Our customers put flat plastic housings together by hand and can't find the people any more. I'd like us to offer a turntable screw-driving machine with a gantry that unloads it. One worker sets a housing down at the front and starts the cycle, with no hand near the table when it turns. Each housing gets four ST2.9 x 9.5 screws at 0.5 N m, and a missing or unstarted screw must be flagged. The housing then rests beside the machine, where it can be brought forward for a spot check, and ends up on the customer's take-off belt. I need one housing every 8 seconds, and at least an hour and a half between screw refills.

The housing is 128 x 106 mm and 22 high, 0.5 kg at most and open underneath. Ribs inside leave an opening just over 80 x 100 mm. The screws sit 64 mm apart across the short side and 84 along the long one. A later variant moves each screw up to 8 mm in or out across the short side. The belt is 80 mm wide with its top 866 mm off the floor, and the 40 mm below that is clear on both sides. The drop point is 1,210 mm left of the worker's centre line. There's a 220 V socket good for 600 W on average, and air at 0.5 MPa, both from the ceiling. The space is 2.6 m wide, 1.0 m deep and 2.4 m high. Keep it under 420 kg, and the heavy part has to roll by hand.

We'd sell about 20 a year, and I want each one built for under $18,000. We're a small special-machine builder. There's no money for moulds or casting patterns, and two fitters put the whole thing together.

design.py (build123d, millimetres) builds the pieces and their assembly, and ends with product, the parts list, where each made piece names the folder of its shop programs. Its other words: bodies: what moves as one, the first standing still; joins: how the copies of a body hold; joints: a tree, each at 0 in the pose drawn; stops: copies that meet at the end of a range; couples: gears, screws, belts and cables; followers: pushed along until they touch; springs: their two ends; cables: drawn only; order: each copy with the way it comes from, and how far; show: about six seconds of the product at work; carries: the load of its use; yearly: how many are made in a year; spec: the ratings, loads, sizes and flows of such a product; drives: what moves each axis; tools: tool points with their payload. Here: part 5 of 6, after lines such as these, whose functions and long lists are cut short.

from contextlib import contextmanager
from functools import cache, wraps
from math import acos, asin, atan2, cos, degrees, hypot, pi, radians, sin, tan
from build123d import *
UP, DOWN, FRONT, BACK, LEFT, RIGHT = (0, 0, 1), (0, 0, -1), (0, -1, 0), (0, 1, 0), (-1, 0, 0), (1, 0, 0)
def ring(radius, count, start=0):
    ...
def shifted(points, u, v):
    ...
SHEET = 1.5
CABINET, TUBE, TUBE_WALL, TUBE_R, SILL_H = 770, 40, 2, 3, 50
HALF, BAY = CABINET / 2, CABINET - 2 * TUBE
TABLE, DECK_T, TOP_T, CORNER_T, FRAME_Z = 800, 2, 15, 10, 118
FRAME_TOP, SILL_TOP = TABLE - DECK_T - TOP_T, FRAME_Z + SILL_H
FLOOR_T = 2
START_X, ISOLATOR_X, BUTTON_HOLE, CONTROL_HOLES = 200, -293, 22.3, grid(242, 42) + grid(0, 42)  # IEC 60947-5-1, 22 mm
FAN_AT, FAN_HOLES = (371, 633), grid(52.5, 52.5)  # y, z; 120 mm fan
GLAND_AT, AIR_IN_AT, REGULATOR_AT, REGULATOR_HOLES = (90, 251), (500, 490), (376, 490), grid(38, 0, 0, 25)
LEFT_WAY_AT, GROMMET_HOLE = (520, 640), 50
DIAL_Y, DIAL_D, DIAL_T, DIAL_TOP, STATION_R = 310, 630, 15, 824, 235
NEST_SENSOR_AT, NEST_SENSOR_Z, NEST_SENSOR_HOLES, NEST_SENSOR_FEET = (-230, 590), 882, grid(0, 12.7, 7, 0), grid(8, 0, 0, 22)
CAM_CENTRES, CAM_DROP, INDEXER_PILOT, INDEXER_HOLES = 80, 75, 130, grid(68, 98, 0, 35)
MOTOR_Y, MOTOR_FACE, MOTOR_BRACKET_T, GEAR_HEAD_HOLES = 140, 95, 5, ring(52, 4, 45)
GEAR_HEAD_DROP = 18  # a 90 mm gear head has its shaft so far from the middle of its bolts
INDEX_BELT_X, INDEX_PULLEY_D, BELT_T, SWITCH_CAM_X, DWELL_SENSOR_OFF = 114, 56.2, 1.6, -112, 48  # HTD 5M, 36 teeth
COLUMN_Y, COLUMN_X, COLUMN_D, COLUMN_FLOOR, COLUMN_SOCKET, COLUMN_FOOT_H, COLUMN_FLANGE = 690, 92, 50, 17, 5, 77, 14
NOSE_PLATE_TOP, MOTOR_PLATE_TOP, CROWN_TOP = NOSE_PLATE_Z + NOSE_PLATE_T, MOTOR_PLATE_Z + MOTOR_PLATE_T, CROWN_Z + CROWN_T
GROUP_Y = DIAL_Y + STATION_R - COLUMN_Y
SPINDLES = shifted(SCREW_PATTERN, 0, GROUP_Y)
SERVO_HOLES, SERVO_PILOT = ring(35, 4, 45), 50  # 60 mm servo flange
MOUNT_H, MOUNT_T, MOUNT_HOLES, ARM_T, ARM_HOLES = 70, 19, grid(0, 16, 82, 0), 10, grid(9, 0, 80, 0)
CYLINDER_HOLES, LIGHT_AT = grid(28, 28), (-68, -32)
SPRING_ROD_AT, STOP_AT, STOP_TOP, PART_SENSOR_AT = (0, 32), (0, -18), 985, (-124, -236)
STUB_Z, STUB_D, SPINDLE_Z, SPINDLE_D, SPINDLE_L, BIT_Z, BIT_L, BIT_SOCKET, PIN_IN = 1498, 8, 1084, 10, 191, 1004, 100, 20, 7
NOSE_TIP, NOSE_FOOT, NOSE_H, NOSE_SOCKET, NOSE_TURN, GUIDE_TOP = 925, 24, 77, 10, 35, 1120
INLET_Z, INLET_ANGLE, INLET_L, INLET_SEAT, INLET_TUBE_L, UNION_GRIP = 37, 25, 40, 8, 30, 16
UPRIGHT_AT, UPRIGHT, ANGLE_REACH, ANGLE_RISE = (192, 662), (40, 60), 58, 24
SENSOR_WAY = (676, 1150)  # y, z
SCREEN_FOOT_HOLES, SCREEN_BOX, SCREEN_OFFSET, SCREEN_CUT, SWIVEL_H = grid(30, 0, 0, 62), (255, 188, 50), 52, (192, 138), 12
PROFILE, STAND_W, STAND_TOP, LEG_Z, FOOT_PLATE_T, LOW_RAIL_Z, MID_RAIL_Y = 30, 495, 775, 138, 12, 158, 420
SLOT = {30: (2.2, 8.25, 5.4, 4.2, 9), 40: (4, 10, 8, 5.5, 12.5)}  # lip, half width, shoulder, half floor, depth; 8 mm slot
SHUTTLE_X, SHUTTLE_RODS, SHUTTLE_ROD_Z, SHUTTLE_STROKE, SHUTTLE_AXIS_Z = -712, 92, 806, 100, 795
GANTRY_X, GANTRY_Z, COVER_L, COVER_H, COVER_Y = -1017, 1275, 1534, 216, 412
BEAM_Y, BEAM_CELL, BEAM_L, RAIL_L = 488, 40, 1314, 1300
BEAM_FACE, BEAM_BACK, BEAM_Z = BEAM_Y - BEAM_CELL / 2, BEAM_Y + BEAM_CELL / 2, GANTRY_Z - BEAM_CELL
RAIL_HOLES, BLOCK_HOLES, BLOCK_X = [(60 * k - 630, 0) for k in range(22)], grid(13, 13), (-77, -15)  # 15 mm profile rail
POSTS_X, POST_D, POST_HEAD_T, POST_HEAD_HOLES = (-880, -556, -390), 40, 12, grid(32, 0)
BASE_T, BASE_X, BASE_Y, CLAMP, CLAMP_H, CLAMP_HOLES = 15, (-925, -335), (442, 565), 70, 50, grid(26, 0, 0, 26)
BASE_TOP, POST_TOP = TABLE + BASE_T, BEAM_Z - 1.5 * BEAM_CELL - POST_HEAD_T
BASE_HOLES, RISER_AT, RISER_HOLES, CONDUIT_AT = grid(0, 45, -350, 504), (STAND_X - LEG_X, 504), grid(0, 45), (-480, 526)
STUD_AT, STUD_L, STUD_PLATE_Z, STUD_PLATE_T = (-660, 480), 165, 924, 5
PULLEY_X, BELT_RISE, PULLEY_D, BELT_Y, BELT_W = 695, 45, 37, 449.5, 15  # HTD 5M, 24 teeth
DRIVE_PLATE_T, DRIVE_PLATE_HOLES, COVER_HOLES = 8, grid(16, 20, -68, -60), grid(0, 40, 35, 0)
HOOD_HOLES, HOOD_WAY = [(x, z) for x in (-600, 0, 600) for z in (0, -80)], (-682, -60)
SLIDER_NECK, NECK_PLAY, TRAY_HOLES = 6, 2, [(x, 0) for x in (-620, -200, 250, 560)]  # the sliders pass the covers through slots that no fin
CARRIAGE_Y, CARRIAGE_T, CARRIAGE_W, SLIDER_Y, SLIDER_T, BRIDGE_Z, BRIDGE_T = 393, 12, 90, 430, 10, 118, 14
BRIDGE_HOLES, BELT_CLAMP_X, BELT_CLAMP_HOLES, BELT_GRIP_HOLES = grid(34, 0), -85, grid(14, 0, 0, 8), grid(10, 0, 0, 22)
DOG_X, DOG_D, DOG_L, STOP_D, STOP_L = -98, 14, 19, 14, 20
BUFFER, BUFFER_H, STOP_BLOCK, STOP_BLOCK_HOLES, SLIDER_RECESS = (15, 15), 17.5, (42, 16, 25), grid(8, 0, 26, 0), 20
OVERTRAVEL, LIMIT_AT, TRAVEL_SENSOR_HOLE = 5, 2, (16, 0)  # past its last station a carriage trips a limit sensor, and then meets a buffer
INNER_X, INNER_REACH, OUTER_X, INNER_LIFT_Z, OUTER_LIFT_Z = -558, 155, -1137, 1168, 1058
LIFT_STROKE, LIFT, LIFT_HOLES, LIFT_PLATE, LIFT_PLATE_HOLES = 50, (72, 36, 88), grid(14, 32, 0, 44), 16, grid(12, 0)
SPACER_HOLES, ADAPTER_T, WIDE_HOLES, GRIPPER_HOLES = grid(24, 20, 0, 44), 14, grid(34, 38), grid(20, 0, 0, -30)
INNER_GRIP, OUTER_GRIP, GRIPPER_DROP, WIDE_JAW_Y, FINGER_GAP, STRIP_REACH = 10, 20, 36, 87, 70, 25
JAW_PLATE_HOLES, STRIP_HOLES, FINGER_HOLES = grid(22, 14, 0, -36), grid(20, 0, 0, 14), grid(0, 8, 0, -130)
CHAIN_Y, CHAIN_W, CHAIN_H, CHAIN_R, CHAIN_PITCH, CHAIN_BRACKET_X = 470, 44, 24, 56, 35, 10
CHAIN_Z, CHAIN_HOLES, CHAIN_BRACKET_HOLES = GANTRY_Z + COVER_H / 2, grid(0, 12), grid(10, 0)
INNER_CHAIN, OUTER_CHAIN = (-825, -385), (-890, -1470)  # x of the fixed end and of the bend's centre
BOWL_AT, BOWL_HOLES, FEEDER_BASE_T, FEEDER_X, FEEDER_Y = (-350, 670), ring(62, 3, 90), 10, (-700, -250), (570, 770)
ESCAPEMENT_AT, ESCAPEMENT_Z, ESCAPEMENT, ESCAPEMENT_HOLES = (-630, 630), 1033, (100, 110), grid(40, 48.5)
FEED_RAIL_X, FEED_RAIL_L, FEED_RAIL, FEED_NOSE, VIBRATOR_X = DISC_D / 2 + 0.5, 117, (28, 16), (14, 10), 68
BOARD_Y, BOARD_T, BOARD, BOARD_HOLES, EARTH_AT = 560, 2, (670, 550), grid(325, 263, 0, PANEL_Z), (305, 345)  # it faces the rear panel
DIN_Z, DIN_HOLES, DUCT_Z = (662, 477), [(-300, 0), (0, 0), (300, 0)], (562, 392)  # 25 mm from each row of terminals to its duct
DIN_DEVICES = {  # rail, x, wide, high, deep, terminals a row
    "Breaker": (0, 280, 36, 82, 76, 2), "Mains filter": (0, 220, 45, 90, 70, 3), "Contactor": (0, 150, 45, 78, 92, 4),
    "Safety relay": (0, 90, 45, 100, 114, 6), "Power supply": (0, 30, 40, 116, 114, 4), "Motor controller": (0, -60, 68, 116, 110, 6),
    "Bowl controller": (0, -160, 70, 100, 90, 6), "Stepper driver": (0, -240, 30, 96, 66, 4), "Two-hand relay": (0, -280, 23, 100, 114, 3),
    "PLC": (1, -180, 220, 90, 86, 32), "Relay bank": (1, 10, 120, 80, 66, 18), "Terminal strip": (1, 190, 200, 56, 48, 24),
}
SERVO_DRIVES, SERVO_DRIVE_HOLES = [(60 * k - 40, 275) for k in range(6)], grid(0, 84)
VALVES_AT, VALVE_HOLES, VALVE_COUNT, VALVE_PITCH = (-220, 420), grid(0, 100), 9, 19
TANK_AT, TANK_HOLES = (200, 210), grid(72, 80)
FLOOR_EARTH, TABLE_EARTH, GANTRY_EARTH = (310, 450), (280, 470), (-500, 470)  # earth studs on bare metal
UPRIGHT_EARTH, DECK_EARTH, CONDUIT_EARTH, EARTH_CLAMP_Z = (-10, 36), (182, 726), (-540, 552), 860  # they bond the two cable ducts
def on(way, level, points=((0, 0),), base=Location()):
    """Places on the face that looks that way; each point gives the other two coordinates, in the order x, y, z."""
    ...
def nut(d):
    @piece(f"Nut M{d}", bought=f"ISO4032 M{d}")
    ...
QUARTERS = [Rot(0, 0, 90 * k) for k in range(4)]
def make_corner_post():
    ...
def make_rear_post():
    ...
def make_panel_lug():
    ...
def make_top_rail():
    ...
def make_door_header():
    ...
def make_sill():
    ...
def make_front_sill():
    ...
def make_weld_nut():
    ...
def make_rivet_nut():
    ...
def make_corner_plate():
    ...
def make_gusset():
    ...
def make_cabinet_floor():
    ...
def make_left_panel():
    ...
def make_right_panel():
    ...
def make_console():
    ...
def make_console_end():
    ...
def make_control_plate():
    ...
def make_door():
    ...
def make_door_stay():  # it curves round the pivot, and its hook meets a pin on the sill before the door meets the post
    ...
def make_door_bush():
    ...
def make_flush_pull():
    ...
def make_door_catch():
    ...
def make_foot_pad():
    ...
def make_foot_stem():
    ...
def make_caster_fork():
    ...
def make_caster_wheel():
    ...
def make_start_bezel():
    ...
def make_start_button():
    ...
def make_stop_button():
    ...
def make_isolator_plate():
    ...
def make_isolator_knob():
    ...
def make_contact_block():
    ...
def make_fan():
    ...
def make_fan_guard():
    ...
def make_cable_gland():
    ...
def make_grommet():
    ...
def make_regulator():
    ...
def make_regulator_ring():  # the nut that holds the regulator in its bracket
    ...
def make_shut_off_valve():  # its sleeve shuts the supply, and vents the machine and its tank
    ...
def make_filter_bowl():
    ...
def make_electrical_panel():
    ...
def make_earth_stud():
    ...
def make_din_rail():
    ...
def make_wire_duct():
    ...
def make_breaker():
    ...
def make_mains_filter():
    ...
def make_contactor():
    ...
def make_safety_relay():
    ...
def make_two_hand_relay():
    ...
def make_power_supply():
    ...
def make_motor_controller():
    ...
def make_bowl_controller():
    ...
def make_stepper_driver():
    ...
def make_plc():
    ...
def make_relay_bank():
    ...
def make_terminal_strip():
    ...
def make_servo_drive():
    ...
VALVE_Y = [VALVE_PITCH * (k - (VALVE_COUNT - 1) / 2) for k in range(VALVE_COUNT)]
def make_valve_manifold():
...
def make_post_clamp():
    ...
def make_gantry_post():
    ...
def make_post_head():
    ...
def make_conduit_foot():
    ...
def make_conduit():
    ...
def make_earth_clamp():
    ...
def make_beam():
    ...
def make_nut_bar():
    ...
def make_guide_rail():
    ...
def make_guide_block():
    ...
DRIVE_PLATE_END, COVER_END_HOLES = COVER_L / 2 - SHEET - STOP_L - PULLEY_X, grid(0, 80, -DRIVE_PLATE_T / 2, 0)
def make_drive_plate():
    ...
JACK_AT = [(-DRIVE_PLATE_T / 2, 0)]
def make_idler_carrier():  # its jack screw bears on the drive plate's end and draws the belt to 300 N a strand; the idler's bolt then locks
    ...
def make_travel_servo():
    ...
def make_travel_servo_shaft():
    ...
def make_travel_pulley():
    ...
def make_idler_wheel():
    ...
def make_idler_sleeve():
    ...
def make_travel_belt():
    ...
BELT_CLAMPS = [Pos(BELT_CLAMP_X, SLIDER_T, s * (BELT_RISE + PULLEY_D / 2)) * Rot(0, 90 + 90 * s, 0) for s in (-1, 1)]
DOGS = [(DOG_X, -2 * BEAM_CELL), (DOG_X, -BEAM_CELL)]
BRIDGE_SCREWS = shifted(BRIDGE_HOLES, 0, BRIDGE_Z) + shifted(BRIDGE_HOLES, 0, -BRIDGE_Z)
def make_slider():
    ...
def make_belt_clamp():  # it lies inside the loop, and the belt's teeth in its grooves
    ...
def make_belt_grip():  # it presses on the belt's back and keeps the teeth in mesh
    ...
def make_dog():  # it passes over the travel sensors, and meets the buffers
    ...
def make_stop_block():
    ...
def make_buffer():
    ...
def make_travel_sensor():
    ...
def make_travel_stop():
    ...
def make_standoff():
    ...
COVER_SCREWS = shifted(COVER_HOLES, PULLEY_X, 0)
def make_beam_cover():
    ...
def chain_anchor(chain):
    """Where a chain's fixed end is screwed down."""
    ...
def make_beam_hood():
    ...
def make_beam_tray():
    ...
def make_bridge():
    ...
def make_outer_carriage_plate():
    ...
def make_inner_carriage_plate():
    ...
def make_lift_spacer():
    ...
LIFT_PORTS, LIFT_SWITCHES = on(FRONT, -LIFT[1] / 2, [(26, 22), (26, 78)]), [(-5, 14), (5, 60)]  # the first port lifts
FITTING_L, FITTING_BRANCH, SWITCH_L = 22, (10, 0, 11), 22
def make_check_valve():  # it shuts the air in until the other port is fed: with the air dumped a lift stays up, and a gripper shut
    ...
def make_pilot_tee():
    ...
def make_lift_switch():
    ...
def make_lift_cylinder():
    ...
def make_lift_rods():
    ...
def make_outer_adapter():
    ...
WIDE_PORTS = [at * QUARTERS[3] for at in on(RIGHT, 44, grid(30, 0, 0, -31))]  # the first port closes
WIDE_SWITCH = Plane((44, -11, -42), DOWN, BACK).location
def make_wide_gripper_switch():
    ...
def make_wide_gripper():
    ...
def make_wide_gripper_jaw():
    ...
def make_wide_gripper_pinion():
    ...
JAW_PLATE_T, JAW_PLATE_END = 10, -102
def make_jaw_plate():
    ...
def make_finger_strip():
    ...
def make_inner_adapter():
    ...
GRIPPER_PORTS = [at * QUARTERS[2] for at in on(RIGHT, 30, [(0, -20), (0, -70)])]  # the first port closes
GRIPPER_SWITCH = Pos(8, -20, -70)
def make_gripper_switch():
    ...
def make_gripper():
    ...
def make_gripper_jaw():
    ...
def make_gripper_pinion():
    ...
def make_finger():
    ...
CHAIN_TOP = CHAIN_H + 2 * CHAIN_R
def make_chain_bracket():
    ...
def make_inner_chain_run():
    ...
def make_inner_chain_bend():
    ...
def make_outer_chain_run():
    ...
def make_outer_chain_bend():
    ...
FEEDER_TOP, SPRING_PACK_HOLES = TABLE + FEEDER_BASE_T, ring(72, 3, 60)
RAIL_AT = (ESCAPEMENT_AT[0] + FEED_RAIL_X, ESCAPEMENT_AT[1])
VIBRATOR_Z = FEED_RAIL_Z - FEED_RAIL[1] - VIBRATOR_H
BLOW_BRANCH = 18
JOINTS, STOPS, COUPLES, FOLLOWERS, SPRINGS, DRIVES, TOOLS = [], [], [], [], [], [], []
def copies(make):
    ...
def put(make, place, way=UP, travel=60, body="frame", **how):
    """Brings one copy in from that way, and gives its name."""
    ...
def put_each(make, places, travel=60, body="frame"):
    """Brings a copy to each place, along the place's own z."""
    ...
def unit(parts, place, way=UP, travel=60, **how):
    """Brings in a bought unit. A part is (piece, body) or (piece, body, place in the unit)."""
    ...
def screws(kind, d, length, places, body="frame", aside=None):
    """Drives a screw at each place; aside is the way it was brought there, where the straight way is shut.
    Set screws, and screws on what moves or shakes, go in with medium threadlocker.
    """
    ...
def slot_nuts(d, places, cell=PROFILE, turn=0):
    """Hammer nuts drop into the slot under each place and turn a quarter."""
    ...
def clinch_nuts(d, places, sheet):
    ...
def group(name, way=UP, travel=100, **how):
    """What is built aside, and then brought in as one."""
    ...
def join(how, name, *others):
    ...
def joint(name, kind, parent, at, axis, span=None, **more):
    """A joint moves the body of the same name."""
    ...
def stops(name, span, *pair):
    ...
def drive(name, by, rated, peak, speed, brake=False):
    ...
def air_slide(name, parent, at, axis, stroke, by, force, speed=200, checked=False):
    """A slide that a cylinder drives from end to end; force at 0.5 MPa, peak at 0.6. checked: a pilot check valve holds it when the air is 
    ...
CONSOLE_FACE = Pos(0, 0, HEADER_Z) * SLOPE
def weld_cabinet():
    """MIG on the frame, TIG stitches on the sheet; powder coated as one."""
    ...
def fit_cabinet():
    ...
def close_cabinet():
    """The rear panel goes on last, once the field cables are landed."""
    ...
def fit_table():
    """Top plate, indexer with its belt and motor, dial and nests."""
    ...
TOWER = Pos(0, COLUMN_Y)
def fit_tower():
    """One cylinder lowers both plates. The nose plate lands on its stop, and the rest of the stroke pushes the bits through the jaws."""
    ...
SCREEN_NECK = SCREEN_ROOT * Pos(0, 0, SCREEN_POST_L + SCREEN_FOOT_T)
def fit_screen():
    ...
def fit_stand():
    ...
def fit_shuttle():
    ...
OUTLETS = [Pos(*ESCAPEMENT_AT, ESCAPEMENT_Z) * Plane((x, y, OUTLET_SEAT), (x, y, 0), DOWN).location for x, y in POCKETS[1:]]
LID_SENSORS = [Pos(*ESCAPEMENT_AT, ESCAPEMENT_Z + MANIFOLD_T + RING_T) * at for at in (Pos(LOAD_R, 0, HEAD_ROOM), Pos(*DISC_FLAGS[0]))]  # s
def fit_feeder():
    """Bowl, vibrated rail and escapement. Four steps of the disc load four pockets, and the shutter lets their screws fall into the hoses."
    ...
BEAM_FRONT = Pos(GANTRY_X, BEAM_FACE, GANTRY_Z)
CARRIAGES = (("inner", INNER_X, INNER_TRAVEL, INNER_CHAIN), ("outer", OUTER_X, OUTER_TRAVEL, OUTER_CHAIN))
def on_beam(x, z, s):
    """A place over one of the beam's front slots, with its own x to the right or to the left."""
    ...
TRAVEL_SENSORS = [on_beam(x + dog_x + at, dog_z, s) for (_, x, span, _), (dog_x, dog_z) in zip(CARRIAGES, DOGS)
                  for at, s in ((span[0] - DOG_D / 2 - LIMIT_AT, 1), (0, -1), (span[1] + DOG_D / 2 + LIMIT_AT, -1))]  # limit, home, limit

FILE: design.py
def fit_beam():
    """Rail, sliders, and for each of them a geared servo, a belt with its tensioner, two buffers, two limit sensors and a home sensor."""
    put(make_beam, Pos(GANTRY_X, BEAM_Y, BEAM_Z))
    put(make_nut_bar, BEAM_FRONT * Pos(0, SLOT[BEAM_CELL][0] + 2), RIGHT, BEAM_L + 20)
    put(make_guide_rail, BEAM_FRONT, FRONT)
    screws("Cap", 4, 20, on(FRONT, -10, RAIL_HOLES, BEAM_FRONT))
    for seat in TRAVEL_SENSORS:
        slot_nuts(4, on(UP, 0, [TRAVEL_SENSOR_HOLE], seat), BEAM_CELL)
        put_each(make_travel_sensor, [seat])
        screws("Button", 4, 12, on(UP, 4, [TRAVEL_SENSOR_HOLE], seat))
    clamps = []
    for (side, x, span, _), clamp_at, (dog_x, dog_z), way in zip(CARRIAGES, BELT_CLAMPS, DOGS, (RIGHT, LEFT)):
        name, at = f"{side} travel", Pos(x, SLIDER_Y, GANTRY_Z)
        for offset in BLOCK_X[::way[0]]:
            put(make_guide_block, Pos(x + offset, BEAM_FACE, GANTRY_Z), way, 600, name)
        with group(f"{side} slider", FRONT):
            put(make_slider, at, body=name)
            clamps.append(put(make_belt_clamp, at * clamp_at, BACK, body=name))
            screws("Cap", 4, 12, on(FRONT, 4.5 - SLIDER_T, BELT_CLAMP_HOLES, at * clamp_at), name)
            put(make_belt_grip, at * clamp_at, BACK, body=name)
            screws("Cap", 4, 16, on(UP, 9, BELT_GRIP_HOLES, at * clamp_at), name)
            dog = put(make_dog, on(FRONT, SLIDER_T, [(dog_x, dog_z)], at)[0], BACK, body=name)
            screws("Cap", 6, 20, on(FRONT, 0, [(dog_x, dog_z)], at), name)
            if side == "outer":
                put_each(make_buffer, on(RIGHT, SLIDER_RECESS, [(SLIDER_T / 2, 0)], at), body=name)
        screws("Cap", 4, 10, on(FRONT, 4.5, [point for offset in BLOCK_X for point in shifted(BLOCK_HOLES, offset, 0)], at), name)
        joint(name, "slide", "frame", (x, BEAM_FACE - 10, GANTRY_Z), RIGHT, (span[0] - OVERTRAVEL, span[1] + OVERTRAVEL))
        for end, s in zip(span, (-1, 1)):
            seat = on_beam(x + dog_x + end + s * (OVERTRAVEL + DOG_D / 2 + BUFFER[1]), dog_z, s)
            slot_nuts(6, on(UP, 0, STOP_BLOCK_HOLES, seat), BEAM_CELL)
            with group(f"{side} {'right' if s > 0 else 'left'} stop", FRONT):
                put(make_stop_block, seat)
                stops(name, (end + s * OVERTRAVEL,), dog, *put_each(make_buffer, on(LEFT, 0, [(0, BUFFER_H)], seat)))
            screws("Cap", 6, 25, on(UP, STOP_BLOCK[2] - 8, STOP_BLOCK_HOLES, seat))
    pulleys, idlers = {}, {}
    for side, other, turn in (("inner", "outer", 0), ("outer", "inner", 180)):
        at = BEAM_FRONT * Rot(0, turn, 0) * Pos(PULLEY_X, 0)
        seats = on(FRONT, 0, [(x, -z if turn else z) for x, z in DRIVE_PLATE_HOLES], at)
        slot_nuts(6, seats, BEAM_CELL)
        put(make_drive_plate, at, FRONT)
        screws("Button", 6, 16, [seat * Pos(0, 0, DRIVE_PLATE_T) for seat in seats])
        put_each(make_standoff, on(FRONT, -DRIVE_PLATE_T, COVER_HOLES, at))
        screws("Countersunk", 5, 16, on(BACK, 0, COVER_HOLES, at))
        flange, = on(BACK, 0, [(0, -BELT_RISE)], at)
        wheel, idler = on(BACK, BELT_Y - BEAM_FACE, [(0, -BELT_RISE), (0, BELT_RISE)], at)
        servo = unit([(make_travel_servo, "frame"), (make_travel_servo_shaft, f"{side} pulley")], flange, BACK)
        screws("Cap", 5, 16, on(UP, 8, SERVO_HOLES, flange))
        pulleys[side] = put(make_travel_pulley, wheel, FRONT, body=f"{side} pulley")
        screws("Set", 5, 6, on(RIGHT, 12.5, [(0, -14)], wheel), f"{side} pulley")
        _, idlers[other] = unit([(make_idler_sleeve, "frame"), (make_idler_wheel, f"{other} idler")], idler, FRONT)
        put(make_idler_carrier, at * Pos(0, 0, BELT_RISE), BACK)
        screws("Cap", 8, 40, on(DOWN, -10.5, base=idler))
        screws("Set", 5, 16, on(RIGHT, DRIVE_PLATE_END + 16, JACK_AT, at * Pos(0, 0, BELT_RISE)))
        joint(f"{side} pulley", "hinge", "frame", wheel.position, BACK)
        joint(f"{other} idler", "hinge", "frame", idler.position, BACK)
        drive(f"{side} travel", servo, 245, 600, 500)  # 4.8 N m on a pitch radius of 19.1
    for (side, *_), clamp, s in zip(CARRIAGES, clamps, (-1, 1)):
        belt = put(make_travel_belt, Pos(GANTRY_X, BELT_Y, GANTRY_Z + s * BELT_RISE), in_place="wound")
        COUPLES.append({"follows": f"{side} pulley", "drive": f"{side} travel", "ratio": 3 * s, "between": [pulleys[side], clamp], "belt": belt})  # 120 mm a turn
        COUPLES.append({"follows": f"{side} idler", "drive": f"{side} pulley", "between": [idlers[side], pulleys[side]], "belt": belt})


def fit_ports(at, ports, body):
    for make, port in zip((make_check_valve, make_pilot_tee), ports):
        put_each(make, [at * port], 20, body)


def fit_lift(side, at):
    name, carriage = f"{side} lift", f"{side} travel"
    cylinder = unit([(make_lift_cylinder, carriage), (make_lift_rods, name), *[(make_lift_switch, carriage, Pos(x, -LIFT[1] / 2, z)) for x, z in LIFT_SWITCHES]], at)
    air_slide(name, carriage, at.position, DOWN, LIFT_STROKE, cylinder[:2], 118, checked=True)
    under = at * Pos(0, 0, -LIFT_PLATE)
    put(make_inner_adapter if side == "inner" else make_outer_adapter, under, DOWN, body=name)
    screws("Cap", 5, 16, on(DOWN, 5.5 - ADAPTER_T, LIFT_PLATE_HOLES, under), name)
    return under


def fit_gripper(side, parts, at, way, drop, closing, stroke, radius, force):
    """A gripper's pinion runs between the racks of its two jaws; its pitch radius is negative where it turns clockwise to close."""
    make_case, make_jaw, make_pinion, make_switch, switch_at, ports = parts
    lift, first, second, link = (f"{side} {name}" for name in ("lift", "grip", "grip b", "grip pinion"))
    case, jaw, other, pinion, _ = unit([(make_case, lift), (make_jaw, first), (make_jaw, second, QUARTERS[2]), (make_pinion, link), (make_switch, lift, switch_at)], at, way)
    fit_ports(at, ports, lift)
    middle, turn = (at * Pos(0, 0, -drop)).position, 180 / (pi * radius)
    air_slide(first, lift, middle, closing, stroke, (case, jaw), force, 150, checked=True)
    joint(link, "hinge", lift, middle, UP)
    joint(second, "slide", lift, middle, -Vector(closing), (0, stroke))
    stops(second, (0, stroke), case, other)
    COUPLES.append({"follows": link, "drive": first, "ratio": turn, "between": [pinion, jaw], "unit": True})
    COUPLES.append({"follows": second, "drive": link, "ratio": 1 / turn, "between": [other, pinion], "unit": True})
    return case, (first, second)


def fit_inner_head(at):
    at = fit_lift("inner", at) * Pos(0, 0, -GRIPPER_DROP)
    parts = (make_gripper, make_gripper_jaw, make_gripper_pinion, make_gripper_switch, GRIPPER_SWITCH, GRIPPER_PORTS)
    case, bodies = fit_gripper("inner", parts, at, FRONT, 92, LEFT, INNER_GRIP, 5, 158)
    screws("Cap", 5, 45, on(FRONT, 5.5 - 20, GRIPPER_HOLES, at), "inner lift")
    for body, turn in zip(bodies, QUARTERS[::2]):
        put(make_finger, at * turn, turn.x_axis.direction, body=body)
        screws("Cap", 5, 50, on(RIGHT, 66, FINGER_HOLES, at * turn), body)
    TOOLS.append({"on": case, "at": (at * Pos(0, 0, -210)).position, "payload_kg": 0.5})


def fit_outer_head(at):
    at = fit_lift("outer", at) * Pos(0, 0, -ADAPTER_T)
    parts = (make_wide_gripper, make_wide_gripper_jaw, make_wide_gripper_pinion, make_wide_gripper_switch, WIDE_SWITCH, WIDE_PORTS)
    case, bodies = fit_gripper("outer", parts, at, DOWN, 36, FRONT, OUTER_GRIP, -6, 74)
    screws("Cap", 5, 25, on(UP, ADAPTER_T, WIDE_HOLES, at), "outer lift")
    for body, turn in zip(bodies, QUARTERS[::2]):
        plate = at * turn * Pos(0, WIDE_JAW_Y)
        put(make_jaw_plate, plate, turn.y_axis.direction, body=body)
        screws("Cap", 5, 16, on(BACK, JAW_PLATE_T - 4, JAW_PLATE_HOLES, plate), body)
        put(make_finger_strip, plate * Pos(0, 0, JAW_PLATE_END), DOWN, body=body)
        screws("Cap", 5, 16, on(BACK, JAW_PLATE_T - 4, shifted(STRIP_HOLES, 0, JAW_PLATE_END), plate), body)
    TOOLS.append({"on": case, "at": (at * Pos(0, 0, -125)).position, "payload_kg": 0.5})


def fit_gantry():
    slot_nuts(6, on(UP, STAND_TOP, shifted(RISER_HOLES, *RISER_AT)), turn=90)
    put(make_riser, Pos(*RISER_AT, TABLE))
    put(make_gantry_base, Pos(0, 0, TABLE), BACK, 350)
    screws("Cap", 6, 40, on(UP, BASE_TOP - 6.5, shifted(RISER_HOLES, *RISER_AT)))
    screws("Cap", 8, 20, on(UP, BASE_TOP - 8.5, BASE_HOLES))
    put_each(make_earth_stud, on(DOWN, TABLE, [GANTRY_EARTH]) + on(UP, BASE_TOP, [CONDUIT_EARTH]))
    for make, z in ((make_holder_stud, TABLE + 1), (nut(12), BASE_TOP), (nut(12), STUD_PLATE_Z - 10.8), (make_holder_plate, STUD_PLATE_Z), (nut(12), STUD_PLATE_Z + STUD_PLATE_T)):
        put(make, Pos(*STUD_AT, z), UP, STUD_L)
    for k, x in enumerate(POSTS_X, 1):
        at = Pos(x, BEAM_Y, BASE_TOP)
        with group(f"gantry post {k}"):
            join("clamp", put(make_post_clamp, at), put(make_gantry_post, at))
            screws("Cap", 6, 40, on(RIGHT, CLAMP / 2 - 12, CLAMP_SCREWS, at))
            put(make_post_head, Pos(x, BEAM_Y, POST_TOP))
            screws("Countersunk", 10, 30, [Pos(x, BEAM_Y, POST_TOP + POST_HEAD_T)])
        screws("Cap", 8, 55, on(UP, CLAMP_H - 8.5, CLAMP_HOLES, at))
    put(make_conduit_foot, Pos(*CONDUIT_AT, BASE_TOP))
    screws("Cap", 5, 30, on(UP, BASE_TOP + 20, shifted(CONDUIT_HOLES, *CONDUIT_AT)))
    conduit = put(make_conduit, Pos(*CONDUIT_AT, BASE_TOP + 8))
    join("clamp", put(make_earth_clamp, Pos(*CONDUIT_AT, EARTH_CLAMP_Z), UP, CONDUIT_L), conduit)
    join("press", conduit, put(make_conduit_bush, on(DOWN, BASE_TOP + 8 + CONDUIT_L, [CONDUIT_AT])[0]))
    screws("Set", 6, 20, on(BACK, CONDUIT_D / 2 + 20, [(0, 20)], Pos(*CONDUIT_AT, BASE_TOP)))

    heads = [point for x in POSTS_X for point in shifted(POST_HEAD_HOLES, x, BEAM_Y)]
    hood = Pos(GANTRY_X, BEAM_BACK, GANTRY_Z)
    with group("beam"):
        fit_beam()
        under = Pos(GANTRY_X, BEAM_Y, POST_TOP + POST_HEAD_T)
        slot_nuts(6, on(DOWN, POST_TOP + POST_HEAD_T, heads) + on(DOWN, 0, TRAY_HOLES, under) + on(BACK, 0, HOOD_HOLES, hood), BEAM_CELL)
        put(make_beam_tray, under, BACK, 100)
        screws("Button", 6, 10, on(DOWN, -SHEET, TRAY_HOLES, under))
        with group("hood", BACK, 260):
            sheet = put(make_beam_hood, hood)
            clinch_nuts(3, on(DOWN, CHAIN_Z - SHEET, chain_anchor(INNER_CHAIN) + chain_anchor(OUTER_CHAIN)), sheet)
            join("press", sheet, put(make_sensor_bush, on(FRONT, SHEET, [HOOD_WAY], hood)[0], BACK))
        screws("Button", 6, 10, on(BACK, SHEET, HOOD_HOLES, hood))
    screws("Cap", 6, 16, on(DOWN, POST_TOP + 5, heads))
    put_each(make_travel_stop, on(LEFT, -PULLEY_X - DRIVE_PLATE_END, COVER_END_HOLES, BEAM_FRONT))
    put(make_beam_cover, Pos(GANTRY_X, COVER_Y, GANTRY_Z), FRONT, 120)
    screws("Button", 5, 30, on(LEFT, -COVER_L / 2, COVER_END_HOLES, BEAM_FRONT))
    screws("Button", 5, 10, on(FRONT, COVER_Y, shifted(COVER_SCREWS, GANTRY_X, GANTRY_Z)))

    tools = ((make_inner_carriage_plate, fit_inner_head, INNER_REACH, INNER_LIFT_Z, make_inner_chain_run, make_inner_chain_bend),
             (make_outer_carriage_plate, fit_outer_head, 0, OUTER_LIFT_Z, make_outer_chain_run, make_outer_chain_bend))
    for (side, x, _, chain), (make_plate, fit_head, reach, z, make_run, make_bend), turn in zip(CARRIAGES, tools, QUARTERS[::2]):
        name, at, lift = f"{side} travel", Pos(x, CARRIAGE_Y, GANTRY_Z), Pos(x + reach, DIAL_Y, z)
        bracket = Pos(x + CHAIN_BRACKET_X, SLIDER_Y + SLIDER_T, GANTRY_Z)
        put(make_chain_bracket, bracket, body=name)
        screws("Button", 4, 12, on(BACK, 3, shifted(CHAIN_BRACKET_HOLES, 0, BRIDGE_Z), bracket), name)
        unit([(make_run, "frame", Pos(chain[0], 0) * turn), (make_bend, name, Pos(chain[1], 0) * turn)], Pos(0, CHAIN_Y, CHAIN_Z), BACK)
        screws("Button", 3, 6, on(UP, CHAIN_Z + 2, chain_anchor(chain)))
        screws("Button", 3, 10, on(UP, CHAIN_Z + CHAIN_TOP + 3, shifted(CHAIN_HOLES, x + CHAIN_BRACKET_X, CHAIN_Y)), name)
        for s in (1, -1):
            put(make_bridge, at * Pos(0, CARRIAGE_T, s * BRIDGE_Z), FRONT, body=name)
        with group(f"{side} carriage", FRONT):
            put(make_plate, at, body=name)
            put(make_lift_spacer, lift * Pos(0, LIFT[1] / 2), FRONT, body=name)
            screws("Cap", 6, 16, on(BACK, CARRIAGE_Y + CARRIAGE_T - 6.5, shifted(SPACER_HOLES, x + reach, z)), name)
        screws("Cap", 5, 40, on(FRONT, 5.5, BRIDGE_SCREWS, at), name)
        with group(f"{side} head", FRONT, 220):
            fit_head(lift)
        screws("Cap", 4, 40, on(FRONT, 4.5 - LIFT[1] / 2, LIFT_HOLES, lift), name)
        fit_ports(lift, LIFT_PORTS, name)


with group("cabinet"):
    weld_cabinet()
fit_cabinet()
fit_table()
fit_tower()
fit_screen()
fit_stand()
fit_shuttle()
fit_gantry()
fit_feeder()
close_cabinet()


# ---------------------------------------------------------------- cables and hoses

CABLES = []
POWER, SIGNAL, WRAP, AIR, HOSE = "black rubber", "grey plastic", "white plastic", "#4f8fd6 plastic", "#e6e4df plastic"
LIVE, LOW_VOLTS, EARTH = "#7a4a2a plastic", "#2c4fa0 plastic", "#9cc02c plastic"
LOOM_Y, SIDE_X, UNDER_TABLE = 724, 356, 748  # the field cables cross before the panel's face, and pass round its sides and over its top


def cable(d, finish, *route, sweep=0):
    """A cable along corners, each rounded to four diameters or, outside the cabinet, to the sweep. A name in the route says which body the next corners ride on."""
    body, corners = "frame", []
    for item in route:
        if isinstance(item, str):
            body = item
        else:
            corners.append((body, Vector(item)))
    legs = [b - a for (_, a), (_, b) in zip(corners, corners[1:])]
    halves = [0, *[tan(acos(max(-1, min(1, a.normalized().dot(b.normalized())))) / 2) for a, b in zip(legs, legs[1:])], 0]
    room = [0.96 * leg.length / max(a + b, 1e-6) for leg, a, b in zip(legs, halves, halves[1:])]
    through = [(*corners[0], legs[0])]
    for k, (body, corner) in enumerate(corners[1:-1]):
        free = corner.Z > TABLE or abs(corner.X) > HALF
        back = max(halves[k + 1] * min(max(4 * d, sweep * free), room[k], room[k + 1]), 0.5)
        through += [(body, corner - legs[k].normalized() * back, legs[k]), (body, corner + legs[k + 1].normalized() * back, legs[k + 1])]
    through.append((*corners[-1], legs[-1]))
    CABLES.append({"d": d, "finish": finish, "through": [[body, [round(v, 2) for v in at], [round(v, 4) for v in way.normalized()]] for body, at, way in through]})


def front_of(name, dx=0, dz=0, out=0):
    """From a socket on a DIN rail device out to the loom."""
    rail, x, _, _, deep, _ = DIN_DEVICES[name]
    return [(x + dx, y, DIN_Z[rail] + dz) for y in (BOARD_Y + deep, LOOM_Y + out)]


def drive_socket(k, dz, out=0):
    x, z = SERVO_DRIVES[k]
    return [(x, y, z + dz) for y in (BOARD_Y + 140, LOOM_Y + out)]


def through_table(x, y, out=0):
    """From the loom to under a hole in the table."""
    return [(x, LOOM_Y + out, UNDER_TABLE - 24), (x, y, UNDER_TABLE)]


def round_panel(s, z, out=0):
    """From the loom round the panel's right or left edge."""
    return [(s * (SIDE_X - 36), LOOM_Y + out, z), (s * SIDE_X, LOOM_Y - 40, z), (s * SIDE_X, BOARD_Y - 24, z)]


def to_left_wall(y, z, out=0):
    return [*round_panel(-1, z, out)[:2], (-SIDE_X, y, z)]


def over_panel(x, y):
    """From the valves over the panel's top edge, to under a hole in the table."""
    return [(x, BOARD_Y - 50, UNDER_TABLE), (x, y, UNDER_TABLE)]


def into(place, *levels):
    """Points on the axis of a port or socket."""
    return [(place * Pos(0, 0, z)).position for z in levels]


def valve_port(k, side, z=300):
    return [(VALVES_AT[0] + (-14, 4)[side], VALVES_AT[1] + VALVE_Y[k], level) for level in (FRAME_Z + FLOOR_T + 68, z)]


def wire_panel():
    def terminal(name, x, duct):
        rail, _, _, high, _, _ = DIN_DEVICES[name]
        return x, DIN_Z[rail] + (high / 2 if duct > DIN_Z[rail] else -high / 2)

    def jumper(finish, duct, lane, a, b):
        y = BOARD_Y + 14.5 + 3.3 * (lane % 6)
        cable(3.2, finish, (a[0], y, a[1]), (a[0], y, duct), (b[0], y, duct), (b[0], y, b[1]))

    upper, lower = DUCT_Z
    strip = "Terminal strip"
    links = [(LIVE, "Breaker", 280, "Mains filter", 240), (LIVE, "Mains filter", 220, "Contactor", 160), (LIVE, "Mains filter", 200, "Power supply", 40),
             (LIVE, "Contactor", 140, strip, 180), (LIVE, strip, 200, "Motor controller", -40), (LIVE, strip, 220, "Bowl controller", -140),
             (LOW_VOLTS, "Power supply", 20, strip, 100), (LOW_VOLTS, strip, 120, "Safety relay", 80), (LOW_VOLTS, strip, 140, "Two-hand relay", -280),
             (LOW_VOLTS, strip, 160, "PLC", -100), (SIGNAL, "Two-hand relay", -280, "Safety relay", 80), (SIGNAL, "Two-hand relay", -280, "PLC", -240),
             (LOW_VOLTS, "Safety relay", 100, "Contactor", 140), (LOW_VOLTS, "Safety relay", 100, "Relay bank", 60), (LOW_VOLTS, "Safety relay", 100, "Stepper driver", -240),
             (SIGNAL, "Safety relay", 80, "PLC", -80), (SIGNAL, "PLC", -140, "Relay bank", 20), (SIGNAL, "PLC", -120, "Motor controller", -80),
             (SIGNAL, "PLC", -220, "Bowl controller", -180), (SIGNAL, "PLC", -280, "Stepper driver", -240)]
    for lane, (finish, a, ax, b, bx) in enumerate(links):
        jumper(finish, upper, lane, terminal(a, ax, upper), terminal(b, bx, upper))
    for lane, ((x, z), source) in enumerate(zip(SERVO_DRIVES, (100, 120, 160, 180, 240, 220))):
        jumper(LIVE, lower, lane, terminal(strip, source, lower), (x, z + 76))
        cable(4, SIGNAL, *(drive_socket(lane - 1, 33, -6) if lane else front_of("PLC", 95, -20, -6)), *drive_socket(lane, 47, -6)[::-1])  # servo bus
    x, z = EARTH_AT
    cable(3, EARTH, *front_of(strip, 94, -8), (x, LOOM_Y, z), (x, BOARD_Y + 16, z))
    cable(3, EARTH, *front_of(strip, 88, -8), *round_panel(1, 400), (*FLOOR_EARTH, 300), (*FLOOR_EARTH, FRAME_Z + FLOOR_T + 16))
    cable(3, EARTH, *front_of(strip, 82, -8), *round_panel(1, 600), (*TABLE_EARTH, 640), (*TABLE_EARTH, FRAME_TOP - 16))
    y, z = LEFT_WAY_AT[0] - 10, LEFT_WAY_AT[1] - 10
    cable(3, EARTH, *front_of(strip, 76, -8), *to_left_wall(y, z), (-440, y, z), (*GANTRY_EARTH, 700), (*GANTRY_EARTH, TABLE - 16))
    cable(3, EARTH, *front_of(strip, 70, -8), *round_panel(1, 390), (325, GLAND_AT[0] + 30, GLAND_AT[1] + 30), (345, *GLAND_AT))  # the supply cord's earth core
    x, y, z = DECK_EARTH[0], UPRIGHT_AT[1] + UPRIGHT[1] / 2, TABLE + UPRIGHT_EARTH[1]
    cable(3, EARTH, (x, y + 16, z), (*DECK_EARTH, z), (*DECK_EARTH, TABLE + 16))
    cable(3, EARTH, (CONDUIT_AT[0] - 7, CONDUIT_EARTH[1], EARTH_CLAMP_Z), (*CONDUIT_EARTH, EARTH_CLAMP_Z), (*CONDUIT_EARTH, BASE_TOP + 16))


def wire_cabinet():
    def button(x, dx=0):
        return [(x + dx, 70, 570), (x + dx, 62, 654), (CONSOLE_FACE * Pos(x + dx, 0, -68)).position, (CONSOLE_FACE * Pos(x + dx, 0, -SHEET - 42)).position]

    y, z = GLAND_AT
    cable(9, POWER, (610, 130, 800), (540, 110, 430), (470, y, z), (300, y, z), (ISOLATOR_X - 7, 50, 420), *button(ISOLATOR_X, -7)[1:], sweep=60)  # the supply cord; it runs on to a ceiling socket
    cable(7, POWER, *front_of("Breaker"), *round_panel(1, 570), *button(ISOLATOR_X, 7))
    cable(5, SIGNAL, *front_of("Safety relay"), *round_panel(1, 580), *button(0))
    for s in (-1, 1):
        cable(4, SIGNAL, *front_of("Two-hand relay", 0, 10 * s), *round_panel(s, 560), *button(s * START_X))
    for finish, apart in ((LOW_VOLTS, 0), (POWER, 8)):
        z = FAN_AT[1] + apart
        cable(2, finish, *front_of("Terminal strip", 80 - apart, 6), *round_panel(1, z), (HALF - 14, 500, z), (HALF - 14, FAN_AT[0] + 60, z))
    z = FRAME_TOP - CAM_DROP
    cable(8, POWER, *front_of("Motor controller"), *round_panel(-1, 590), (-40, MOTOR_Y + 58, 590), (-40, MOTOR_Y + 58, z - GEAR_HEAD_DROP - 25))  # motor and brake
    cable(4, SIGNAL, *front_of("PLC", 68, 8), *round_panel(-1, 680), (SWITCH_CAM_X, 510, z), (SWITCH_CAM_X, CAM_Y + DWELL_SENSOR_OFF + 24, z))
    x, y = VALVES_AT
    cable(7, SIGNAL, *front_of("Relay bank"), *round_panel(-1, 340), (x + 45, y, 300), (x + 45, y, FRAME_Z + FLOOR_T + 54))  # valve coils
    cable(4, LOW_VOLTS, *front_of("Safety relay", 0, -16), *round_panel(-1, 320), (x + 45, y + VALVE_Y[0], 260), (x + 45, y + VALVE_Y[0], FRAME_Z + FLOOR_T + 54))  # dump valve
    cable(3, SIGNAL, *front_of("PLC", 0, -20), *round_panel(-1, 310), (x + 25, y + VALVE_Y[0], 260), (x + 25, y + VALVE_Y[0], FRAME_Z + FLOOR_T + 54))  # pressure switch
    (y, z), (tank_x, tank_y), tank_top = REGULATOR_AT, TANK_AT, FRAME_Z + FLOOR_T + 147
    cable(10, HOSE, (690, 340, 715), (520, 310, 680), (HALF + 50, y - 140, 620), (HALF + 45, y - 125, z), (HALF + 45, y - 70, z), sweep=70)  # shop air; it runs on to the ceiling
    cable(8, AIR, (HALF + 45, y + 42, z), (HALF + 45, y + 56, z), (HALF + 72, *AIR_IN_AT), (330, *AIR_IN_AT), (tank_x, tank_y + 60, 400), (tank_x, tank_y + 60, tank_top))
    cable(8, AIR, *valve_port(0, 0, 330), (tank_x, tank_y - 60, 330), (tank_x, tank_y - 60, tank_top))
    x, y = SCREEN_WAY_AT
    neck = lambda z, dy=0: (SCREEN_NECK * Pos(0, dy, z)).position
    cable(6, SIGNAL, *front_of("PLC", 80, 20), *round_panel(1, 660), (x, y, 720), (x, y, TABLE + 15), neck(-40, -2), neck(SWIVEL_H + SCREEN_BOX[1] / 2 - 68.5, -2))

def wire_tower():
    ux, uy = UPRIGHT_AT
    lanes = [(ux + dx, uy + dy) for dy in (-22, -14, -6) for dx in (-10.5, -3.5, 3.5, 10.5)]
    sockets = MOTOR_PLATE_TOP + MOUNT_H + 132
    for k, place in enumerate(SPINDLE_PLACES):
        for j, (d, dz) in enumerate(((6, -50), (5, -10))):  # motor, encoder
            n = 2 * k + j
            (x, y), end, lift, fan = lanes[n], (TOWER * place * Pos(14, 20 * j - 10, sockets)).position, 6 * (n % 4), 7 * (n // 4)
            cable(d, POWER, *drive_socket(k + 2, dz, 8 * j), *through_table(x, y, 8 * j), (x, y, CROWN_TOP + 24 + lift / 2), (70, 600 + fan, CROWN_TOP + 28 + lift),
                  "head", (-115 if k == 1 else -50, 596 + fan, CROWN_TOP + 30 + lift), (end.X - 58, min(end.Y - 45, 525), sockets + 78), (end.X, end.Y, sockets + 42), end, sweep=30)
        s = 1 if place.position.X > 0 else -1
        x, y, z = (TOWER * place * Pos(SPINDLE_D / 2 + SENSOR_GAP + BARREL_L, 0, ARM_TOP + DEPTH_SENSOR_H)).position
        between, (way_y, way_z) = COLUMN_Y + GROUP_Y + 3 * k, SENSOR_WAY
        across = [(x - 22, between, z)] if s < 0 else []
        cable(2.5, SIGNAL, "bit advance", (x, y, z), (x + 22 * s, y, z), *across, (125, between, z), "frame", (150, way_y + 3 * k - 4.5, way_z), (ux - 4, way_y + 3 * k - 4.5, way_z),
              *through_table(ux - 4, way_y + 3 * k - 4.5, 20)[::-1], *front_of("PLC", 20 + 6 * k, 8, 20)[::-1])
    x, y, z = (TOWER * Pos(*PART_SENSOR_AT, NOSE_PLATE_TOP + 6)).position
    cable(2.5, SIGNAL, "bit advance", (x + 17, y, z), (x + 40, y - 8, z), (150, y - 8, z), (150, 570, z + 20), "frame", (152, way_y, way_z - 4), (ux - 8, way_y, way_z - 4),
          *through_table(ux - 8, way_y, 20)[::-1], *front_of("PLC", 46, 8, 20)[::-1])
    x = ux + 9.5
    cable(8, WRAP, *valve_port(1, 0), (x, 505, 560), *over_panel(x, uy + 21), (x, uy + 21, CROWN_TOP + 22), (x + 12, COLUMN_Y, CROWN_TOP + 262),
          (50, COLUMN_Y, CROWN_TOP + 194), sweep=88)
    cable(8, WRAP, *valve_port(1, 1), (x, 495, 560), *over_panel(x, uy + 11), (x, uy + 11, CROWN_TOP + 22), (165, COLUMN_Y, CROWN_TOP + 118), (47, COLUMN_Y, CROWN_TOP + 118),
          (47, COLUMN_Y, CROWN_TOP + 38), sweep=66)
    light_x, light_y = LIGHT_AT[0], COLUMN_Y + LIGHT_AT[1]
    cable(4, SIGNAL, *front_of("PLC", 90, 8, 14), *through_table(*lanes[8], 14), (*lanes[8], CROWN_TOP + 18), (40, 640, CROWN_TOP + 18), (-30, 640, CROWN_TOP + 18), (light_x + 11, light_y - 5, CROWN_TOP + 18))
    for lane, z in zip(lanes[9:], (45, 161)):  # reed switches
        cable(3, SIGNAL, *front_of("PLC", 100, z / 10, 14), *through_table(*lane, 14), (*lane, CROWN_TOP + 22), (120, COLUMN_Y + 62, CROWN_TOP + 30), (0, COLUMN_Y + 62, CROWN_TOP + z), (0, COLUMN_Y + 40, CROWN_TOP + z))


def wire_gantry():
    def to_beam(dx, dy, loom=True):
        """From the loom or from the valves, through the left wall and up the conduit."""
        (x, y), z = shifted([CONDUIT_AT], dx, dy)[0], LEFT_WAY_AT[1] + dx
        return [*(to_left_wall(y, z) if loom else [(-320, y, z)]), (x, y, z), (x, y, POST_TOP + 35 + dx)]

    def pilot_tube(body, at, ports):
        a, b = ([(at * port * Pos(FITTING_BRANCH) * Pos(out, 0)).position for out in (0, 18)] for port in ports)
        cable(4, HOSE, body, *a, *b[::-1])

    for k, s in enumerate((1, -1)):
        for d, dz, e in ((5, -50, 1), (5, -10, -1)):  # motor, encoder
            x, z, tail = GANTRY_X + s * (PULLEY_X + 14), GANTRY_Z - s * BELT_RISE + 10 * e, BEAM_FACE + 220
            along = [(x + 90, CONDUIT_AT[1] + 3 * e, POST_TOP + 28)] if s < 0 else []
            cable(d, POWER, *drive_socket(k, dz, 4 + 4 * e), *to_beam(8 * s, 3 * e), *along, (x - 70 * s, tail + 24, z), (x, tail + 24, z), (x, tail, z))

    # The travel sensors' leads lie on the floor of their slots as far as the beam's left end, and come back behind the hood
    for k, (seat, (dx, dz)) in enumerate(zip(TRAVEL_SENSORS, ring(3, len(TRAVEL_SENSORS)))):
        lane, (x, z) = 2.7 * (k % 3 - 1), shifted([HOOD_WAY], GANTRY_X + dx, GANTRY_Z + dz)[0]
        tail, bend, floor = ((seat * Pos(u, lane, w)).position for u, w in ((24, 5.5), (35, 5.5), (35, -10.8)))
        behind = CONDUIT_AT[1] + dz
        cable(2.5, SIGNAL, *front_of("PLC", -60 + 5 * k, -8), *to_beam(dx, dz), (x + 60, behind, POST_TOP + 35 + dx), (x, behind, z), (x, BEAM_BACK - 10, z),
              (x, floor.Y + 6, (z + floor.Z) / 2), (x + 12, floor.Y, floor.Z), floor, bend, tail)

    # To each head run four air tubes and two reed switch leads, side by side
    middle, laid = CHAIN_Z + CHAIN_TOP / 2, CHAIN_R - 2.5
    low, high = middle - laid, middle + laid
    grippers = ((GRIPPER_DROP, GRIPPER_PORTS, GRIPPER_SWITCH), (ADAPTER_T, WIDE_PORTS, WIDE_SWITCH))
    for k, ((side, x, _, (fixed, bend)), s, reach, z) in enumerate(zip(CARRIAGES, (1, -1), (INNER_REACH, 0), (INNER_LIFT_Z, OUTER_LIFT_Z))):
        name, head, top, end, y = f"{side} travel", x + reach, z + LIFT[2], x + CHAIN_BRACKET_X - 52 * s, CONDUIT_AT[1] + 7 * s
        chain = [(fixed - 28 * s, low), *[(bend + s * u, middle + v) for u, v in ring(laid, 12, -90)[:7]], (end, high)]
        drop = [(x + 20, 378, 1428), (head - 45, 378, 1395)] if reach else [(x + 30, 378, 1405), (x - 12, 378, 1300)]

        def strand(lane, *bundled, loom=False):
            """Bundled outside the chain, in a lane of its own inside."""
            rise = [*to_beam(0, 7 * s, loom), (fixed - 28 * s, y, CHAIN_Z - 50), (fixed - 28 * s, y, low + 12)]
            return [*[Vector(at) + bundled for at in rise], (chain[0][0], CHAIN_Y + lane, low), name, *[(u, CHAIN_Y + lane, v) for u, v in chain[1:]],
                    *[Vector(at) + bundled for at in ((end, 430, 1445), *drop, (head - 10, 378, top + 30))]]

        lift, (under, ports, switch) = Pos(head, DIAL_Y, z), grippers[k]
        gripper, face = lift * Pos(0, 0, -LIFT_PLATE - under), DIAL_Y - LIFT[1] / 2
        for j, (off, port) in enumerate(zip(((-7.5, -2, -2, 2), (-2.5, -2, 2, -2)), LIFT_PORTS)):
            cable(4, HOSE, *valve_port(2 + 2 * k, j, 420), *strand(*off), (head + 8 + 5 * j, face - FITTING_L - 18, top + 30), *into(lift * port, FITTING_L + 18, FITTING_L))
        (low_x, low_z), (high_x, high_z) = LIFT_SWITCHES
        cable(2.5, SIGNAL, *front_of("PLC", -100 + 12 * k, 8), *strand(-12, 5.5, -1.5 * s, 0, loom=True), (head + high_x, face + 2, top + 30), (head + high_x, face + 2, z + high_z + SWITCH_L))
        cable(2.5, SIGNAL, name, (head + low_x, face + 2, z + low_z + SWITCH_L), (head + low_x, face + 2, top + 6), (head + high_x, face + 2, top + 20))  # the two switches share a lead
        for j, (off, port) in enumerate(zip(((2.5, 2, 2, 2), (7.5, 2, -2, -2), (12, -5.5, -1.5 * s, 0)), (*ports, None))):
            lane = DIAL_Y + 5 * j
            source = (4, HOSE, *valve_port(3 + 2 * k, j, 420)) if port else (2.5, SIGNAL, *front_of("PLC", -94 + 12 * k, 8))
            last = into(gripper * port, FITTING_L + 40, FITTING_L) if port else [(gripper * switch * Pos(0, out, SWITCH_L - 4)).position for out in (-24, -1)]
            cable(*source, *strand(*off, loom=not port), (head + 42, lane, top + 24), f"{side} lift", (head + 62, lane, top - 50), (head + 170 - 20 * s, lane, top - 70), *last)
        pilot_tube(name, lift, LIFT_PORTS)
        pilot_tube(f"{side} lift", gripper, ports)
    for side, y in enumerate((37, 188)):
        way = (LEFT_WAY_AT[0] - 12, LEFT_WAY_AT[1] + 6 * side)
        cable(4, AIR, *valve_port(6, side, 420), (-330, *way), (-450, *way), (SHUTTLE_X, 450, 730), (SHUTTLE_X, 340, 758), (SHUTTLE_X, y, 758), (SHUTTLE_X, y, SHUTTLE_AXIS_Z - 14))
        way, y = (way[0] - 4.5, way[1]), y + (22, -30)[side]
        cable(2.5, SIGNAL, *front_of("PLC", -76 + 6 * side, 8), *to_left_wall(*way), (-450, *way), (SHUTTLE_X + 5, 450, 724), (SHUTTLE_X + 5, 340, 752), (SHUTTLE_X + 5, y, 752),
              (SHUTTLE_X + 5, y, SHUTTLE_AXIS_Z - 11))  # reed switch


def wire_feeder():
    (ex, ey), lanes = ESCAPEMENT_AT, shifted(ring(10, 11), *FEEDER_WAY_AT)

    def to_feeder(n, way=through_table):
        z, y = FEEDER_TOP + 20 + 4.5 * n, CABINET - 6
        return [*way(*lanes[n]), (*lanes[n], z), (lanes[n][0], y, z), (ex + 70, y, z)]

    for n, outlet in enumerate(OUTLETS):  # all four blast tubes branch from one port, and the other is plugged; their tees are left undrawn
        bend, end = ((outlet * Pos(BLOW_BRANCH + out, 0, INLET_TUBE_L + 2)).position for out in (20, 0))
        cable(4, AIR, *valve_port(8, 0, 400 + 8 * n), *to_feeder(n, over_panel), (bend.X, bend.Y + 20, 850), (bend.X, bend.Y, 940), bend, end)
    for side, dx in enumerate((-59, -31)):
        cable(4, AIR, *valve_port(7, side, 380), *to_feeder(4 + side, over_panel), (ex + dx / 2, ey + 10, 850), (ex + dx, ey, 880), (ex + dx, ey, ESCAPEMENT_Z - 16))
    for n, eye in enumerate(LID_SENSORS):
        bend, end = into(eye, BARREL_L + 16, BARREL_L)
        cable(3, SIGNAL, *front_of("PLC", -40 + 6 * n, 8), *to_feeder(6 + n), (end.X, ey + 85, 900), (end.X, ey + 85, bend.Z), bend, end)
    cable(4, SIGNAL, *front_of("Stepper driver", 0, -20), *to_feeder(8), (ex - 8, ey + 70, 900), (ex - 8, ey + 70, ESCAPEMENT_Z - 32), (ex - 8, ey + 21, ESCAPEMENT_Z - 32))
    x, z = RAIL_AT[0] + VIBRATOR_X, VIBRATOR_Z + 30
    cable(5, POWER, *front_of("Bowl controller", 16, -20), *to_feeder(10)[:-1], (x, CABINET - 6, FEEDER_TOP + 65), (x, ey + 60, z), (x, ey + 18, z))  # rail vibrator
    x, y = FEEDER_WAY_AT
    cable(6, POWER, *front_of("Bowl controller", 0, -20), *through_table(x, y), (x, y, FEEDER_TOP + 72), (BOWL_AT[0] + 84.5, y, FEEDER_TOP + 72))
    x, y = NEST_SENSOR_AT
    cable(3, POWER, *front_of("PLC", -28, 8), *through_table(*lanes[9]), (*lanes[9], TABLE + 30), (x + 26, y - 6, TABLE + 30), (x - 4, y, TABLE + 36), (x - 4, y, NEST_SENSOR_Z - 15.5))
    for k, (outlet, (nose_x, nose_y)) in enumerate(zip(OUTLETS, SPINDLES)):
        inlet, (start,) = TOWER * Pos(nose_x, nose_y, NOSE_TIP) * Rot(0, 0, NOSE_TURN) * INLET, into(outlet, INLET_TUBE_L + 4)
        rise, low = -476 - 10 * k, 895 + 10 * k
        cable(8, HOSE, start, (start.X, start.Y, low), *[(-565, 600, low)] * (k < 2), (rise, 590, low), (rise, 590, 1115), (-260, 520 + 9 * (k % 2 * 2 + k // 2), 1158),
              "bit advance", *into(inlet, 150 + 25 * (k // 2), INLET_TUBE_L - INLET_SEAT), sweep=60)


wire_panel()
wire_cabinet()
wire_tower()
wire_gantry()
wire_feeder()


if __name__ == "__main__":
    assembly = Compound(children=[
        *copies(make_corner_post),  # Corner post
        *copies(make_front_sill),  # Front sill
        *copies(make_weld_nut),  # Weld nut
        *copies(make_top_rail),  # Top rail
        *copies(make_sill),  # Sill
        *copies(make_rear_post),  # Rear post
        *copies(make_corner_plate),  # Corner plate
        *copies(make_cabinet_floor),  # Cabinet floor
        *copies(make_gusset),  # Gusset
        *copies(make_door_header),  # Door header
        *copies(make_panel_lug),  # Panel lug
        *copies(make_right_panel),  # Right panel
        *copies(make_left_panel),  # Left panel
        *copies(make_console),  # Console
        *copies(make_console_end),  # Console end
        *copies(make_foot_pad),  # Foot pad
        *copies(make_foot_stem),  # Foot stem
        *copies(make_caster_fork),  # Caster fork
        *copies(make_caster_wheel),  # Caster wheel
        *copies(make_rivet_nut),  # Rivet nut
        *copies(make_door_catch),  # Door catch
        *copies(make_control_plate),  # Control plate
        *copies(make_isolator_plate),  # Isolator plate
        *copies(make_isolator_knob),  # Isolator knob
        *copies(make_contact_block),  # Contact block
        *copies(make_start_bezel),  # Start bezel
        *copies(make_start_button),  # Start button
        *copies(make_stop_button),  # Stop button
        *copies(make_fan),  # Fan
        *copies(make_fan_guard),  # Fan guard
        *copies(make_cable_gland),  # Cable gland
        *copies(make_regulator),  # Regulator
        *copies(make_regulator_ring),  # Regulator ring
        *copies(make_shut_off_valve),  # Shut-off valve
        *copies(make_filter_bowl),  # Filter bowl
        *copies(make_grommet),  # Grommet
        *copies(make_earth_stud),  # Earth stud
        *copies(make_valve_manifold),  # Valve manifold
        *copies(make_air_tank),  # Air tank
        *copies(make_relief_valve),  # Relief valve
        *copies(make_drain_cock),  # Drain cock
        *copies(make_electrical_panel),  # Electrical panel
        *copies(make_din_rail),  # DIN rail
        *copies(make_breaker),  # Breaker
        *copies(make_mains_filter),  # Mains filter
        *copies(make_contactor),  # Contactor
        *copies(make_safety_relay),  # Safety relay
        *copies(make_power_supply),  # Power supply
        *copies(make_motor_controller),  # Motor controller
        *copies(make_bowl_controller),  # Bowl controller
        *copies(make_stepper_driver),  # Stepper driver
        *copies(make_two_hand_relay),  # Two-hand relay
        *copies(make_terminal_strip),  # Terminal strip
        *copies(make_relay_bank),  # Relay bank
        *copies(make_plc),  # PLC
        *copies(make_wire_duct),  # Wire duct
        *copies(make_servo_drive),  # Servo drive
        *copies(make_door),  # Door
        *copies(make_flush_pull),  # Flush pull
        *copies(make_door_stay),  # Door stay
        *copies(make_door_bush),  # Door bush
        *copies(make_travel_stop),  # Travel stop
        *copies(make_top_plate),  # Top plate
        *copies(make_cable_liner),  # Cable liner
        *copies(make_cable_bush),  # Cable bush
        *copies(make_indexer_turret),  # Indexer turret
        *copies(make_indexer_cam),  # Indexer cam
        *copies(make_indexer_housing),  # Indexer housing
        *copies(make_indexer_output_bearing),  # Indexer output bearing
        *copies(make_indexer_tail_bearing),  # Indexer tail bearing
        *copies(make_indexer_input_bearing),  # Indexer input bearing
        *copies(make_indexer_seal_cover),  # Indexer seal cover
        *copies(make_guard_plate),  # Guard plate
        *copies(make_standoff),  # Standoff
        *copies(make_cam_pulley),  # Cam pulley
        *copies(make_switch_cam),  # Switch cam
        *copies(make_motor_bracket),  # Motor bracket
        *copies(make_gear_motor),  # Gear motor
        *copies(make_gear_motor_shaft),  # Gear motor shaft
        *copies(make_motor_pulley),  # Motor pulley
        *copies(make_index_belt),  # Index belt
        *copies(make_belt_guard),  # Belt guard
        *copies(make_sensor_bracket),  # Sensor bracket
        *copies(make_dwell_sensor),  # Dwell sensor
        *copies(make_support_roller),  # Support roller
        *copies(make_deck),  # Deck
        *copies(make_dial),  # Dial
        *copies(make_thrust_pad),  # Thrust pad
        *copies(make_nest_base),  # Nest base
        *copies(make_nest),  # Nest
        *copies(make_nest_sensor_bracket),  # Nest sensor bracket
        *copies(make_nest_sensor),  # Nest sensor
        *copies(make_column_foot),  # Column foot
        *copies(make_column),  # Column
        *copies(make_stop_post),  # Stop post
        *copies(make_nose_plate),  # Nose plate
        *copies(make_ball_bushing),  # Ball bushing
        *copies(make_rod_bush),  # Rod bush
        *copies(make_shock_absorber),  # Shock absorber
        *copies(make_part_sensor),  # Part sensor
        *copies(make_nose_arm),  # Nose arm
        *copies(make_guide_tube),  # Guide tube
        *copies(make_spindle_bush),  # Spindle bush
        *copies(make_depth_sensor_bracket),  # Depth sensor bracket
        *copies(make_depth_sensor),  # Depth sensor
        *copies(make_nose_body),  # Nose body
        *copies(make_inlet_tube),  # Inlet tube
        *copies(make_hose_union),  # Hose union
        *copies(make_jaw_spring),  # Jaw spring
        *copies(make_nose_jaw),  # Nose jaw
        *copies(make_return_spring),  # Return spring
        *copies(make_motor_plate),  # Motor plate
        *copies(make_spring_rod),  # Spring rod
        *copies(make_floating_joint),  # Floating joint
        *copies(make_drive_stub),  # Drive stub
        *copies(make_bearing_outer_ring),  # Bearing outer ring
        *copies(make_bearing_inner_ring),  # Bearing inner ring
        *copies(make_bearing_spacer),  # Bearing spacer
        *copies(make_outer_bearing_spacer),  # Outer bearing spacer
        *copies(make_e_clip),  # E-clip
        *copies(make_coupling),  # Coupling
        *copies(make_motor_mount),  # Motor mount
        *copies(make_spindle_servo),  # Spindle servo
        *copies(make_spindle_servo_shaft),  # Spindle servo shaft
        *copies(make_jointed_shaft_sleeve),  # Jointed shaft sleeve
        *copies(make_bit_spring),  # Bit spring
        *copies(make_jointed_shaft_spline),  # Jointed shaft spline
        *copies(make_spindle),  # Spindle
        *copies(make_bit),  # Bit
        *copies(make_rod_cap),  # Rod cap
        *copies(make_crown_plate),  # Crown plate
        *copies(make_head_cylinder_barrel),  # Head cylinder barrel
        *copies(make_head_cylinder_rod),  # Head cylinder rod
        *copies(make_head_cylinder_nose),  # Head cylinder nose
        *copies(make_head_cylinder_cap),  # Head cylinder cap
        *copies(make_stack_light_base),  # Stack light base
        *copies(make_green_lens),  # Green lens
        *copies(make_amber_lens),  # Amber lens
        *copies(make_red_lens),  # Red lens
        *copies(make_stack_light_cap),  # Stack light cap
        *copies(make_cable_upright),  # Cable upright
        *copies(make_upright_angle),  # Upright angle
        *copies(make_sensor_bush),  # Sensor bush
        *copies(make_screen_foot),  # Screen foot
        *copies(make_screen_post),  # Screen post
        *copies(make_screen_post_cap),  # Screen post cap
        *copies(make_screen_swivel),  # Screen swivel
        *copies(make_screen_housing),  # Screen housing
        *copies(make_touch_panel),  # Touch panel
        *copies(make_touch_glass),  # Touch glass
        *copies(make_screen_back),  # Screen back
        *copies(make_stand_stretcher),  # Stand stretcher
        *copies(make_stand_leg),  # Stand leg
        *copies(make_stand_side_rail),  # Stand side rail
        *copies(make_corner_bracket),  # Corner bracket
        *copies(make_stand_low_rail),  # Stand low rail
        *copies(make_stand_mid_rail),  # Stand mid rail
        *copies(make_stand_top_rail),  # Stand top rail
        *copies(make_foot_plate),  # Foot plate
        *copies(make_rail_foot_plate),  # Rail foot plate
        *copies(make_stand_foot_pad),  # Stand foot pad
        *copies(make_stand_foot_stem),  # Stand foot stem
